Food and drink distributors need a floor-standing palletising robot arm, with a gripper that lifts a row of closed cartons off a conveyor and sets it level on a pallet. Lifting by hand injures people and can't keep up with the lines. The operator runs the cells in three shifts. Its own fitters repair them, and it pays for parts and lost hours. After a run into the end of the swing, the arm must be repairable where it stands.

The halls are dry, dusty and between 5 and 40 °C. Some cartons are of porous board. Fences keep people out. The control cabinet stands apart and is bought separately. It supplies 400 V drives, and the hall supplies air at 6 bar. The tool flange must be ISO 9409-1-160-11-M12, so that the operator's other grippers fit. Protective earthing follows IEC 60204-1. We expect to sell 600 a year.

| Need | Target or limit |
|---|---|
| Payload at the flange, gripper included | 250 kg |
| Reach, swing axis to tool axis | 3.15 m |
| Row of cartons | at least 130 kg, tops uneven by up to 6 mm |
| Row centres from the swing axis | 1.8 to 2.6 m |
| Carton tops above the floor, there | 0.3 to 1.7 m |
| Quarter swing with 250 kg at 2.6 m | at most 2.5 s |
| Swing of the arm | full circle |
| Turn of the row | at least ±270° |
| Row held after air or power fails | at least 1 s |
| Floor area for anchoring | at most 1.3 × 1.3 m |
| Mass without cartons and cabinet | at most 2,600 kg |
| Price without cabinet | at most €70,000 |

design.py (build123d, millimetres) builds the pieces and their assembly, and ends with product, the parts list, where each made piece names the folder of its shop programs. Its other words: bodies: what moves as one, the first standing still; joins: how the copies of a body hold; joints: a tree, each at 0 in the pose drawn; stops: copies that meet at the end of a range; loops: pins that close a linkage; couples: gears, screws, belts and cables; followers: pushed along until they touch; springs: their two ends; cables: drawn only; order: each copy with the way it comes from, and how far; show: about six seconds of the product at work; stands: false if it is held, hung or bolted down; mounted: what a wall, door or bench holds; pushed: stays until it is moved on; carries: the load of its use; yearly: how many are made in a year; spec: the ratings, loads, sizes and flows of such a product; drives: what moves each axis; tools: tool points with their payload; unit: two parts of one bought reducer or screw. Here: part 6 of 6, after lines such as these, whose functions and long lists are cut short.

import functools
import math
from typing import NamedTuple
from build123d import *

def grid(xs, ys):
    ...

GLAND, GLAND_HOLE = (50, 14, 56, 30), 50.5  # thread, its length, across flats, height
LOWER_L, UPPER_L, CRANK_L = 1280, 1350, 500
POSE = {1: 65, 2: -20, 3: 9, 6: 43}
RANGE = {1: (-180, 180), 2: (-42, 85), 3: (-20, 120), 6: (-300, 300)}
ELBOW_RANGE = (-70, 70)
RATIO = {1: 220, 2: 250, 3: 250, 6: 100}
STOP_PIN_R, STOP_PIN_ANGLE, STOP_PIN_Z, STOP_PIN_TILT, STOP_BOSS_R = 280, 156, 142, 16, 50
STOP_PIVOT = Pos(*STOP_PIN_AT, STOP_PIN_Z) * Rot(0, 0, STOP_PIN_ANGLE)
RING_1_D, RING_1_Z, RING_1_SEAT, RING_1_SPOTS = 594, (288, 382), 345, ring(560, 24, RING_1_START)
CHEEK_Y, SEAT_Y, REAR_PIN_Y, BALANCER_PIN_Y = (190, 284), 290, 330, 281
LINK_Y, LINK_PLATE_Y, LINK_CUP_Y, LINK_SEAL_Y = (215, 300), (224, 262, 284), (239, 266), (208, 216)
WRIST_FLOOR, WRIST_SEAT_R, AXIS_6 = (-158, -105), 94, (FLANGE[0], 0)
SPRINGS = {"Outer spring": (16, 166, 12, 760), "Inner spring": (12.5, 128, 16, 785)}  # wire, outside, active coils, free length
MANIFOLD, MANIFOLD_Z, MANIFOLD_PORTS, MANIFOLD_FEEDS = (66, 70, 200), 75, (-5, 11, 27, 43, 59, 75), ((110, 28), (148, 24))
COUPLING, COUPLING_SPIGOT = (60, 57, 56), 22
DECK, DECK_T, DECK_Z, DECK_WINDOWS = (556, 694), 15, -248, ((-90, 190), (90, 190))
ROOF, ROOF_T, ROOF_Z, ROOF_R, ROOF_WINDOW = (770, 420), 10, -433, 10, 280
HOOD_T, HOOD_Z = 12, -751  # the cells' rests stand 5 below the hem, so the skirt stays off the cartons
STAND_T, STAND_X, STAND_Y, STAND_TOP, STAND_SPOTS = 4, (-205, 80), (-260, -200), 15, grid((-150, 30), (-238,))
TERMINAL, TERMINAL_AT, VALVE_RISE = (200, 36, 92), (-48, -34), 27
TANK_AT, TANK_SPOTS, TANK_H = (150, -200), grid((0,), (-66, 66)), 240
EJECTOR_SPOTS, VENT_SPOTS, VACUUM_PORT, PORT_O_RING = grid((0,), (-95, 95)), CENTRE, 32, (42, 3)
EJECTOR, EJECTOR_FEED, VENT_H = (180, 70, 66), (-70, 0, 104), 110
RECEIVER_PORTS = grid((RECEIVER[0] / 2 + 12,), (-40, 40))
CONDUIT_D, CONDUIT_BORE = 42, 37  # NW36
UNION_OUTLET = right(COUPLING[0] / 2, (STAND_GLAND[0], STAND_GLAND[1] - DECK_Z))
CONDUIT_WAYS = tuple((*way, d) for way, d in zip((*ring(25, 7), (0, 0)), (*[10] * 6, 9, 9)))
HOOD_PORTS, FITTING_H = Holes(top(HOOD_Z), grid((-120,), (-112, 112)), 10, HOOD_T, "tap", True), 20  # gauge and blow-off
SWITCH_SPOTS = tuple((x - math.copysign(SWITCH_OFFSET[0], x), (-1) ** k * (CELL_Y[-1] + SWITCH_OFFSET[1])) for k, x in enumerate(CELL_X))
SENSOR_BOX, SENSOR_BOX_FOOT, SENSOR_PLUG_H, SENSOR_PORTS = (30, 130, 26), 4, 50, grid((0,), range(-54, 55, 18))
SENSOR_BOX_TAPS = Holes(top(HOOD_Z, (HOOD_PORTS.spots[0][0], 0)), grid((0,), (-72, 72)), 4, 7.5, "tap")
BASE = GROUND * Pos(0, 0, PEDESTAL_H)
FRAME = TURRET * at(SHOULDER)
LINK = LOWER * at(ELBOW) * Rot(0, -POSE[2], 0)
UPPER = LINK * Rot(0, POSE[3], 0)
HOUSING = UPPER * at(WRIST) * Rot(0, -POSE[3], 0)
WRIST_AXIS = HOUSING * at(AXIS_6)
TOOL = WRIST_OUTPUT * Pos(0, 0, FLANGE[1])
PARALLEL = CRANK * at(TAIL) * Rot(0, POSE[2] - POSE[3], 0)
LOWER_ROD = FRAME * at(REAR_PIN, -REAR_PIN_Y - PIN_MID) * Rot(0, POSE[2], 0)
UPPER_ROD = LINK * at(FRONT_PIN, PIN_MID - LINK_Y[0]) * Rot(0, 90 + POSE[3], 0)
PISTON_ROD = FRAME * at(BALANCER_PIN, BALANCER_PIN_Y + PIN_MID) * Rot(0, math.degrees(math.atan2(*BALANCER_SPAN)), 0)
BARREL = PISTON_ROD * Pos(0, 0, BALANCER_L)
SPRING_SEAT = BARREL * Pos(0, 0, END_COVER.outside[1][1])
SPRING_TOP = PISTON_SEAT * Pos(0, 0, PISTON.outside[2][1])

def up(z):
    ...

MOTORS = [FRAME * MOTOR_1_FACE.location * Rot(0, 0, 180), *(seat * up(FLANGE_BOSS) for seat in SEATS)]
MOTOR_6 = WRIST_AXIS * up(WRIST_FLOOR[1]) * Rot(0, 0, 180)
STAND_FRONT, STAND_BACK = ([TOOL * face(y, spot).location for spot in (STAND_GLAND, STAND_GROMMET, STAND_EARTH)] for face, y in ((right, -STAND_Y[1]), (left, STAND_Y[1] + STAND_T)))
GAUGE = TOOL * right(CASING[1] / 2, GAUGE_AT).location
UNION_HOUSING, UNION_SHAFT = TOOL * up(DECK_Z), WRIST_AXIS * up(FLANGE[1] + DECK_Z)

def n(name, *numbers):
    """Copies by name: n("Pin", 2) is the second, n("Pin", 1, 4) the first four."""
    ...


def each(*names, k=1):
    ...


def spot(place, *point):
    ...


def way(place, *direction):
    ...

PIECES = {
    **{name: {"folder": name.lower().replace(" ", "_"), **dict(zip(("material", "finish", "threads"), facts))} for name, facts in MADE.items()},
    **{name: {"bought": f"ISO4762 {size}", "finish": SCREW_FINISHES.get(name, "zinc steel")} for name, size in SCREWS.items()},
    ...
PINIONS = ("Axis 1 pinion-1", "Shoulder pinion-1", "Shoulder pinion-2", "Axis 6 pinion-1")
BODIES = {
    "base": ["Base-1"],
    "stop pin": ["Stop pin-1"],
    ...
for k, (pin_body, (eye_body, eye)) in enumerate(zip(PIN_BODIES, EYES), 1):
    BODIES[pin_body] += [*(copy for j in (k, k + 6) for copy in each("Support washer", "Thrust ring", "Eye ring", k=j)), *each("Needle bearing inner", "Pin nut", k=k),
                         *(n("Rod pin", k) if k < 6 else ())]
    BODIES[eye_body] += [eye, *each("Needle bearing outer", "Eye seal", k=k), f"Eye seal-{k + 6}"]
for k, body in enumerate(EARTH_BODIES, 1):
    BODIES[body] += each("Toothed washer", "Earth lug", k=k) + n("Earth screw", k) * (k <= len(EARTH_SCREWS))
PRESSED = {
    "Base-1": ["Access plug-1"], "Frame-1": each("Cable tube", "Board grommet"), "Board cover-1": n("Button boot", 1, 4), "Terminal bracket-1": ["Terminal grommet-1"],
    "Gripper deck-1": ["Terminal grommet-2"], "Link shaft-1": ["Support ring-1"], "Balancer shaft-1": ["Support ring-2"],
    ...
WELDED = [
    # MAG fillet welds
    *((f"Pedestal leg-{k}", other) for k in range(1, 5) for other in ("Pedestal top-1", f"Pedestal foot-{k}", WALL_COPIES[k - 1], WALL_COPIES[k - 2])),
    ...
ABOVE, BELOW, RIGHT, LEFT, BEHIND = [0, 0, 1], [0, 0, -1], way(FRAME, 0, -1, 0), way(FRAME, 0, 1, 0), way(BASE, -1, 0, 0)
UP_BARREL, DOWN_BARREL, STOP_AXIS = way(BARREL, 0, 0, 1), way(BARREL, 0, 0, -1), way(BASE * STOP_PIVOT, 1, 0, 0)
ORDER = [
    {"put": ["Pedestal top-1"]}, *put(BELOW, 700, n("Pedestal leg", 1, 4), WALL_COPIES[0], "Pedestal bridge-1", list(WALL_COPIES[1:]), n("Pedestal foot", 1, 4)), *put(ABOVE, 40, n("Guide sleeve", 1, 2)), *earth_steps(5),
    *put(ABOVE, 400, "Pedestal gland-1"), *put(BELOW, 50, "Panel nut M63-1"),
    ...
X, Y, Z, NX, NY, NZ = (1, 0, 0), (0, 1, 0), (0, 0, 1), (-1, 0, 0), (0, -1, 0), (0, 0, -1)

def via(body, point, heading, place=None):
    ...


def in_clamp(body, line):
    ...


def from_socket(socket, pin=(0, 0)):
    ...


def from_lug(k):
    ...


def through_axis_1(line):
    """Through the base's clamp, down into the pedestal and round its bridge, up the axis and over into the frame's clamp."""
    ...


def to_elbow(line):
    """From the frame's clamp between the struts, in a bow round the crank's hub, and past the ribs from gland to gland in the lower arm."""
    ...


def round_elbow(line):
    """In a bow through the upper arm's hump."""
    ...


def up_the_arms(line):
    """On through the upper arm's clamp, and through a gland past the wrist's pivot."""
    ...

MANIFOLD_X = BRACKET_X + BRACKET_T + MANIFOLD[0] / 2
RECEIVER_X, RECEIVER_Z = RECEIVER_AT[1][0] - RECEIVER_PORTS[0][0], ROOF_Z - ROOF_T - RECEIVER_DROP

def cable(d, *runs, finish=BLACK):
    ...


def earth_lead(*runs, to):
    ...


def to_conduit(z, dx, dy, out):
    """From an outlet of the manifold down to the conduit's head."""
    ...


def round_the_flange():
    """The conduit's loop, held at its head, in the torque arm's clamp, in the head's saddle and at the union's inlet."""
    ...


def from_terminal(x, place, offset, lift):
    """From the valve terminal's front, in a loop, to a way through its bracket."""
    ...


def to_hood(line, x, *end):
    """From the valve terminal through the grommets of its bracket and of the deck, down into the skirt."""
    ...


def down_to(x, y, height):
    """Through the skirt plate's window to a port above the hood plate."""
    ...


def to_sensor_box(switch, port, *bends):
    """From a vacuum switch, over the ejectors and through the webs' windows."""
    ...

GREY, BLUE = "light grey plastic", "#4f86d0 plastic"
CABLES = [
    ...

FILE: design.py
    earth_lead(from_lug(3), [via("base", (-425, -162, 65), NX), via("base", (-520, -168, 112), NX)], to=11),
    earth_lead(from_lug(4), to=5),
    earth_lead(from_lug(7), [via("frame", (-192, -84, -342), (0.2, 1, 0.4))], in_clamp("frame", "earth"), to_elbow("earth"),
               [via("lower arm", (2, 18, 1148), NX), via("lower arm", (-26, -10, 1128), (0, -0.6, -1))], to=8),
    earth_lead(from_lug(9), [via("lower arm", (-20, 66, 1128), (0.4, 0, 1)), via("lower arm", (40, 32, 1165), (1, -0.5, 0.5))], round_elbow("earth"),
               [via("upper arm", (500, 42, 172), (1, 0.25, -0.2)), via("upper arm", (615, 96, 158), (1, 0.2, 0))], to=10),
    cable(12, from_socket("tool"), through_axis_1("tool"), up_the_arms("tool"),
          [via("wrist", (320, 195, 130), X), via("wrist", (MANIFOLD_X, MANIFOLD[1] / 2 + 16, MANIFOLD_FEEDS[1][0]), NY)]),
    cable(19, from_socket("air"), through_axis_1("air"), up_the_arms("air"),
          [via("wrist", (320, 210, 92), X), via("wrist", (MANIFOLD_X, MANIFOLD[1] / 2 + 16, MANIFOLD_FEEDS[0][0]), NY)]),
    *(cable(10, to_conduit(z, dx, dy, 105 + 3 * k), finish=BLUE) for k, (z, (dx, dy)) in enumerate(zip(MANIFOLD_PORTS, grid((18, 2), (16, 0, -16))))),
    *(cable(9, to_conduit(z, -16, dy, out)) for (z, _), dy, out in zip(MANIFOLD_FEEDS, (0, -16), (165, 185))),
    cable(CONDUIT_D, round_the_flange()),
    cable(CONDUIT_D, [via("tool", (0, 0, COUPLING_SPIGOT), Z, UNION_HOUSING * UNION_OUTLET.location), via("tool", (0, 0, GLAND[3]), NZ, STAND_BACK[0])]),
    *(cable(d, from_terminal(x - 115, STAND_FRONT[0], (x, y), 10)) for x, y, d in CONDUIT_WAYS),
    earth_lead([via("tool", (TERMINAL_AT[0] + TERMINAL[0] / 2, STAND_Y[1] - TERMINAL[1] / 2, -66), X), via("tool", (94, -211, -102), NZ)], to=12),
    *(to_hood(f"ejector {k}", x, *down_to(EJECTOR_FEED[0], y, EJECTOR_FEED[2])) for k, x, (_, y) in zip((1, 2), (-38, -54), EJECTOR_SPOTS)),
    to_hood("blow-off", -70, *down_to(*HOOD_PORTS.spots[1], FITTING_H)),
    to_hood("pilot", -22, *down_to(*VENT_SPOTS[0], VENT_H)),
    to_hood("switch", -10, ((20, 60, ROOF_Z), NZ), down_to(SENSOR_BOX_TAPS.face.origin.X, 0, SENSOR_PLUG_H)[1]),
    *(to_sensor_box(switch, SENSOR_PORTS[port], *bends) for switch, (port, *bends) in zip(SWITCH_SPOTS, (
        (4, (-190, 80)), (0, (-145, -105)), (6, (-85, 122)), (1, (-40, -75)), (5, (80, 80), (-50, 45)), (2, (190, -80), (-50, -35))))),
    to_hood("receivers", 6, ((100, 60, ROOF_Z), NZ), ((RECEIVER_X, RECEIVER_PORTS[1][1], RECEIVER_Z), X)),
    cable(12, [via("tool", (x, RECEIVER_PORTS[0][1], RECEIVER_Z), X) for x in (-RECEIVER_X, RECEIVER_X)], finish=BLUE),
    cable(8, [via("tool", (TERMINAL_AT[0] + TERMINAL[0] / 2, STAND_Y[1] - TERMINAL[1] / 2, 0), X), via("tool", (TANK_AT[0] - 11, TANK_AT[1], DECK_Z + TANK_H - 5), X)], finish=BLUE),
    cable(8, [via("tool", (0, 0, -16), NZ, GAUGE), *(via("tool", (*HOOD_PORTS.spots[0], z), NZ) for z in (ROOF_Z, HOOD_Z + FITTING_H))]),
]


def hinge(name, fixed, moving, place, axis=Y, **more):
    return {"name": name, "type": "hinge", "on": fixed, "moves": moving, "at": spot(place), "axis": way(place, *axis), **more}


def travel(k):
    return [end - POSE[k] for end in RANGE[k]]


def pose(a1, a2, a3, a6, seconds):
    return {"move": {f"axis {k}": angle - POSE[k] for k, angle in zip(POSE, (a1, a2, a3, a6))}, "seconds": seconds}


product = {
    "name": "Four-axis palletising robot with layer gripper",
    "yearly": 600,
    "pieces": PIECES,
    "bodies": BODIES,
    "joins": [*([copy, seat, "press"] for seat, pressed in PRESSED.items() for copy in pressed), *([a, b, "weld"] for a, b in WELDED), ["Foam pad-1", "Suction plate-1", "glue"],
              ["Foam pad-2", "Foam pad-1", "glue"], *([rest, "Suction plate-1", "glue"] for rest in n("Cell rest", 1, 18)),
              ["Edge guard-1", "Upper arm-1", "glue"], ["Window guard-1", "Frame-1", "glue"], ["Cable liner-1", "Cable tube-1", "glue"], ["Tube clamp-1", "Cable liner-1", "clamp"]],
    # Axes 2 and 3 stay within 70 degrees of each other, so each has its whole range only after the other has moved. The controller
    "joints": [
        hinge("axis 1", "base", "frame", BASE * up(RING_1_Z[0]), Z, range=travel(1)),
        hinge("axis 2", "frame", "lower arm", FRAME * Pos(0, -CHEEK_Y[0] - 50, 0), range=travel(2), after={"axis 3": 20 - POSE[3]}),
        hinge("axis 3", "frame", "crank", FRAME * Pos(0, CHEEK_Y[0] + 50, 0), range=travel(3), after={"axis 2": 50 - POSE[2]}),
        hinge("elbow", "lower arm", "upper arm", UPPER, range=[end + POSE[2] - POSE[3] for end in ELBOW_RANGE]),
        hinge("crank pin", "crank", "parallel rod", PARALLEL),
        hinge("link pivot", "upper arm", "link", LINK * Pos(0, -LINK_PLATE_Y[1], 0)),
        hinge("lower rod pin", "frame", "lower rod", LOWER_ROD, range=travel(2)),
        hinge("wrist pivot", "upper arm", "wrist", HOUSING),
        hinge("upper rod pin", "link", "upper rod", UPPER_ROD),
        hinge("balancer pin", "frame", "piston rod", PISTON_ROD),
        {"name": "balancer stroke", "type": "slide", "on": "piston rod", "moves": "barrel", "at": spot(SPRING_SEAT), "axis": UP_BARREL},
        hinge("axis 6", "wrist", "tool", WRIST_AXIS * up(WRIST_FLOOR[0] - 17), Z, range=travel(6)),
        hinge("stop pin", "base", "stop pin", BASE * STOP_PIVOT, X, range=[-2 * STOP_PIN_TILT, 0]),
        *(hinge(f"rotor {k}", "frame" if k < 6 else "wrist", f"rotor {k}", place * up(80), Z) for k, place in zip(POSE, (*MOTORS, MOTOR_6))),
    ],
    "loops": [{"between": bodies, "at": spot(place), "axis": LEFT} for bodies, place in (
        (["parallel rod", "upper arm"], PARALLEL * up(LOWER_L)), (["lower rod", "link"], LOWER_ROD * up(LOWER_L)),
        (["upper rod", "wrist"], UPPER_ROD * up(UPPER_L)), (["barrel", "upper arm"], BARREL))],
    "couples": [{"follows": f"rotor {k}", "drive": f"axis {k}", "ratio": RATIO[k], "between": [pinion, output], "unit": True}
                for k, pinion, output in zip(POSE, PINIONS, ("Axis 1 hub-1", "Shoulder carrier-1", "Shoulder carrier-2", "Axis 6 carrier-1"))],
    # Motor torque x ratio x 0.85; the controller limits axis 1 to the foundation's 9.9 kNm.
    # At full speed (3960 rpm) the windings, 1.25 Nm/A, give 300 V back, which leaves a quarter of the supply for the peak current.
    # Through the parallelograms and with the balancer, weight and payload ask at most 4.4 kNm of axis 2 (8.1 without it) and 4.6 kNm of axis 3.
    # Load diagram: 250 kg, their centre at most 0.75 m below the flange. The reducers' tilt, not the motors, limits how hard these are moved: from the load's
    # data the controller keeps its acceleration within 6 m/s2, the swing's centripetal share included. Axis 6 then sees 1.3 of its 2.5 kNm,
    # and axis 1 22 kNm at 2.5 m and 27.8 of its 29 kNm at full reach.
    "drives": [
        {"joint": "axis 1", "by": each("Motor stator", "Motor rotor"), "rated": 5600, "peak": 9900, "speed": 95, "brake": True},
        *({"joint": f"axis {k}", "by": each("Motor stator", "Motor rotor", k=k), "rated": 6375, "peak": 15900, "speed": 95, "brake": True} for k in (2, 3)),
        {"joint": "axis 6", "by": each("Wrist motor stator", "Wrist motor rotor"), "rated": 510, "peak": 1400, "speed": 240, "brake": True},
    ],
    "tools": [{"on": "Turning disk-1", "at": spot(TOOL), "payload_kg": 250}],  # the 250 kg include the gripper, which leaves 160 kg for rotary union and cartons
    "springs": [{"copy": f"{name}-1", "from": ["barrel", spot(SPRING_SEAT)], "to": ["piston rod", spot(SPRING_TOP)]} for name in SPRINGS],
    "stops": [{"joint": "stop pin", "at": end, "between": ["Stop pin-1", "Base-1"]} for end in (-2 * STOP_PIN_TILT, 0)],
    "followers": [{"joint": "stop pin", "between": ["Stop pin-1", "Axis 1 case-1"], "pushed": True}],
    # All rails come from the separate cabinet, whose two-channel stop circuit cuts the drives and the brake feed, each by two contactors in series.
    # Power socket: drive outputs 400 V; motors 1, 2, 3 (24 A, 60 A peak) each on 4G4 (d 14), motor 6 (5 A, 14 A peak) on 4G1.5 (d 10);
    #   the brake feed, 24 V 4 A, and the buttons' own 24 V 2 A, which no stop cuts and a battery can supply at this socket (3 cores, d 5),
    #   to the brake release board, and from there 24 V 1 A to each brake (d 5).
    # Earth (6 mm2, d 4): from the power socket to the base's own screw; from the base to pedestal, connector plate and frame; from the frame to the lower arm,
    #   and from that to the upper arm. Each motor, and so the wrist, also has its cable's earth core.
    # Signal socket: 24 V 0.3 A and the serial link (d 6) to the measurement board, which feeds and reads each resolver (d 6); its battery 7.2 V (2 x d 1.6)
    #   does so in pulses while the cabinet is off.
    # Tool socket: 24 V 2 A and fieldbus (d 12), and 6 bar air (d 19), to the wrist's manifold; from there two cables (d 9) and six hoses (d 10), which share
    #   20 l/s of free air, fill 56% of the conduit (d 42) to the rotary union with its slip ring, and of a second one from there to the valve terminal;
    #   this feeds and reads the sensor box (d 5), and that the six vacuum switches (d 4); earth (d 4) to the gripper's stud.
    #   Three normally open valves feed each ejector (d 12), so neither a stop nor a power cut lets go. To let go, these shut, one valve opens the
    #   vent valve (d 6) and one blows the tank's air into the plenum (d 8). An open cell reads no vacuum, so the robot lifts only once all six switches report
    #   a grip, and stops if one of them or the air pressure falls; the receivers (d 12), behind the non-return valve, then run the ejectors for 1.5 s, and the stop takes 0.8 s.
    # In the arms the six lines lie together in a braided sleeve; each bow is at least 30 longer than its joint's range asks. The sleeve is left out
    "cables": CABLES,
    "order": ORDER,
    "show": [pose(75, 20, 50, 43, 0.8), pose(65, 0, 5, 43, 1.1), pose(-20, 25, 0, -50, 2.0), pose(-20, 52, 48, -50, 1.3), pose(-20, 20, 0, -50, 0.8), pose(*POSE.values(), 1.4)],
    "stands": False,
    "mounted": n("Pedestal foot", 1, 4),  # by the site's 12 M20 anchors
    "carries": [{"on": ["Turning disk-1"], "newtons": 2450}],
    "spec": {"grams": 2280000, "volts": 400, "watts": 3080, "mates": [["Turning disk-1", "PCD 160"]]},
}
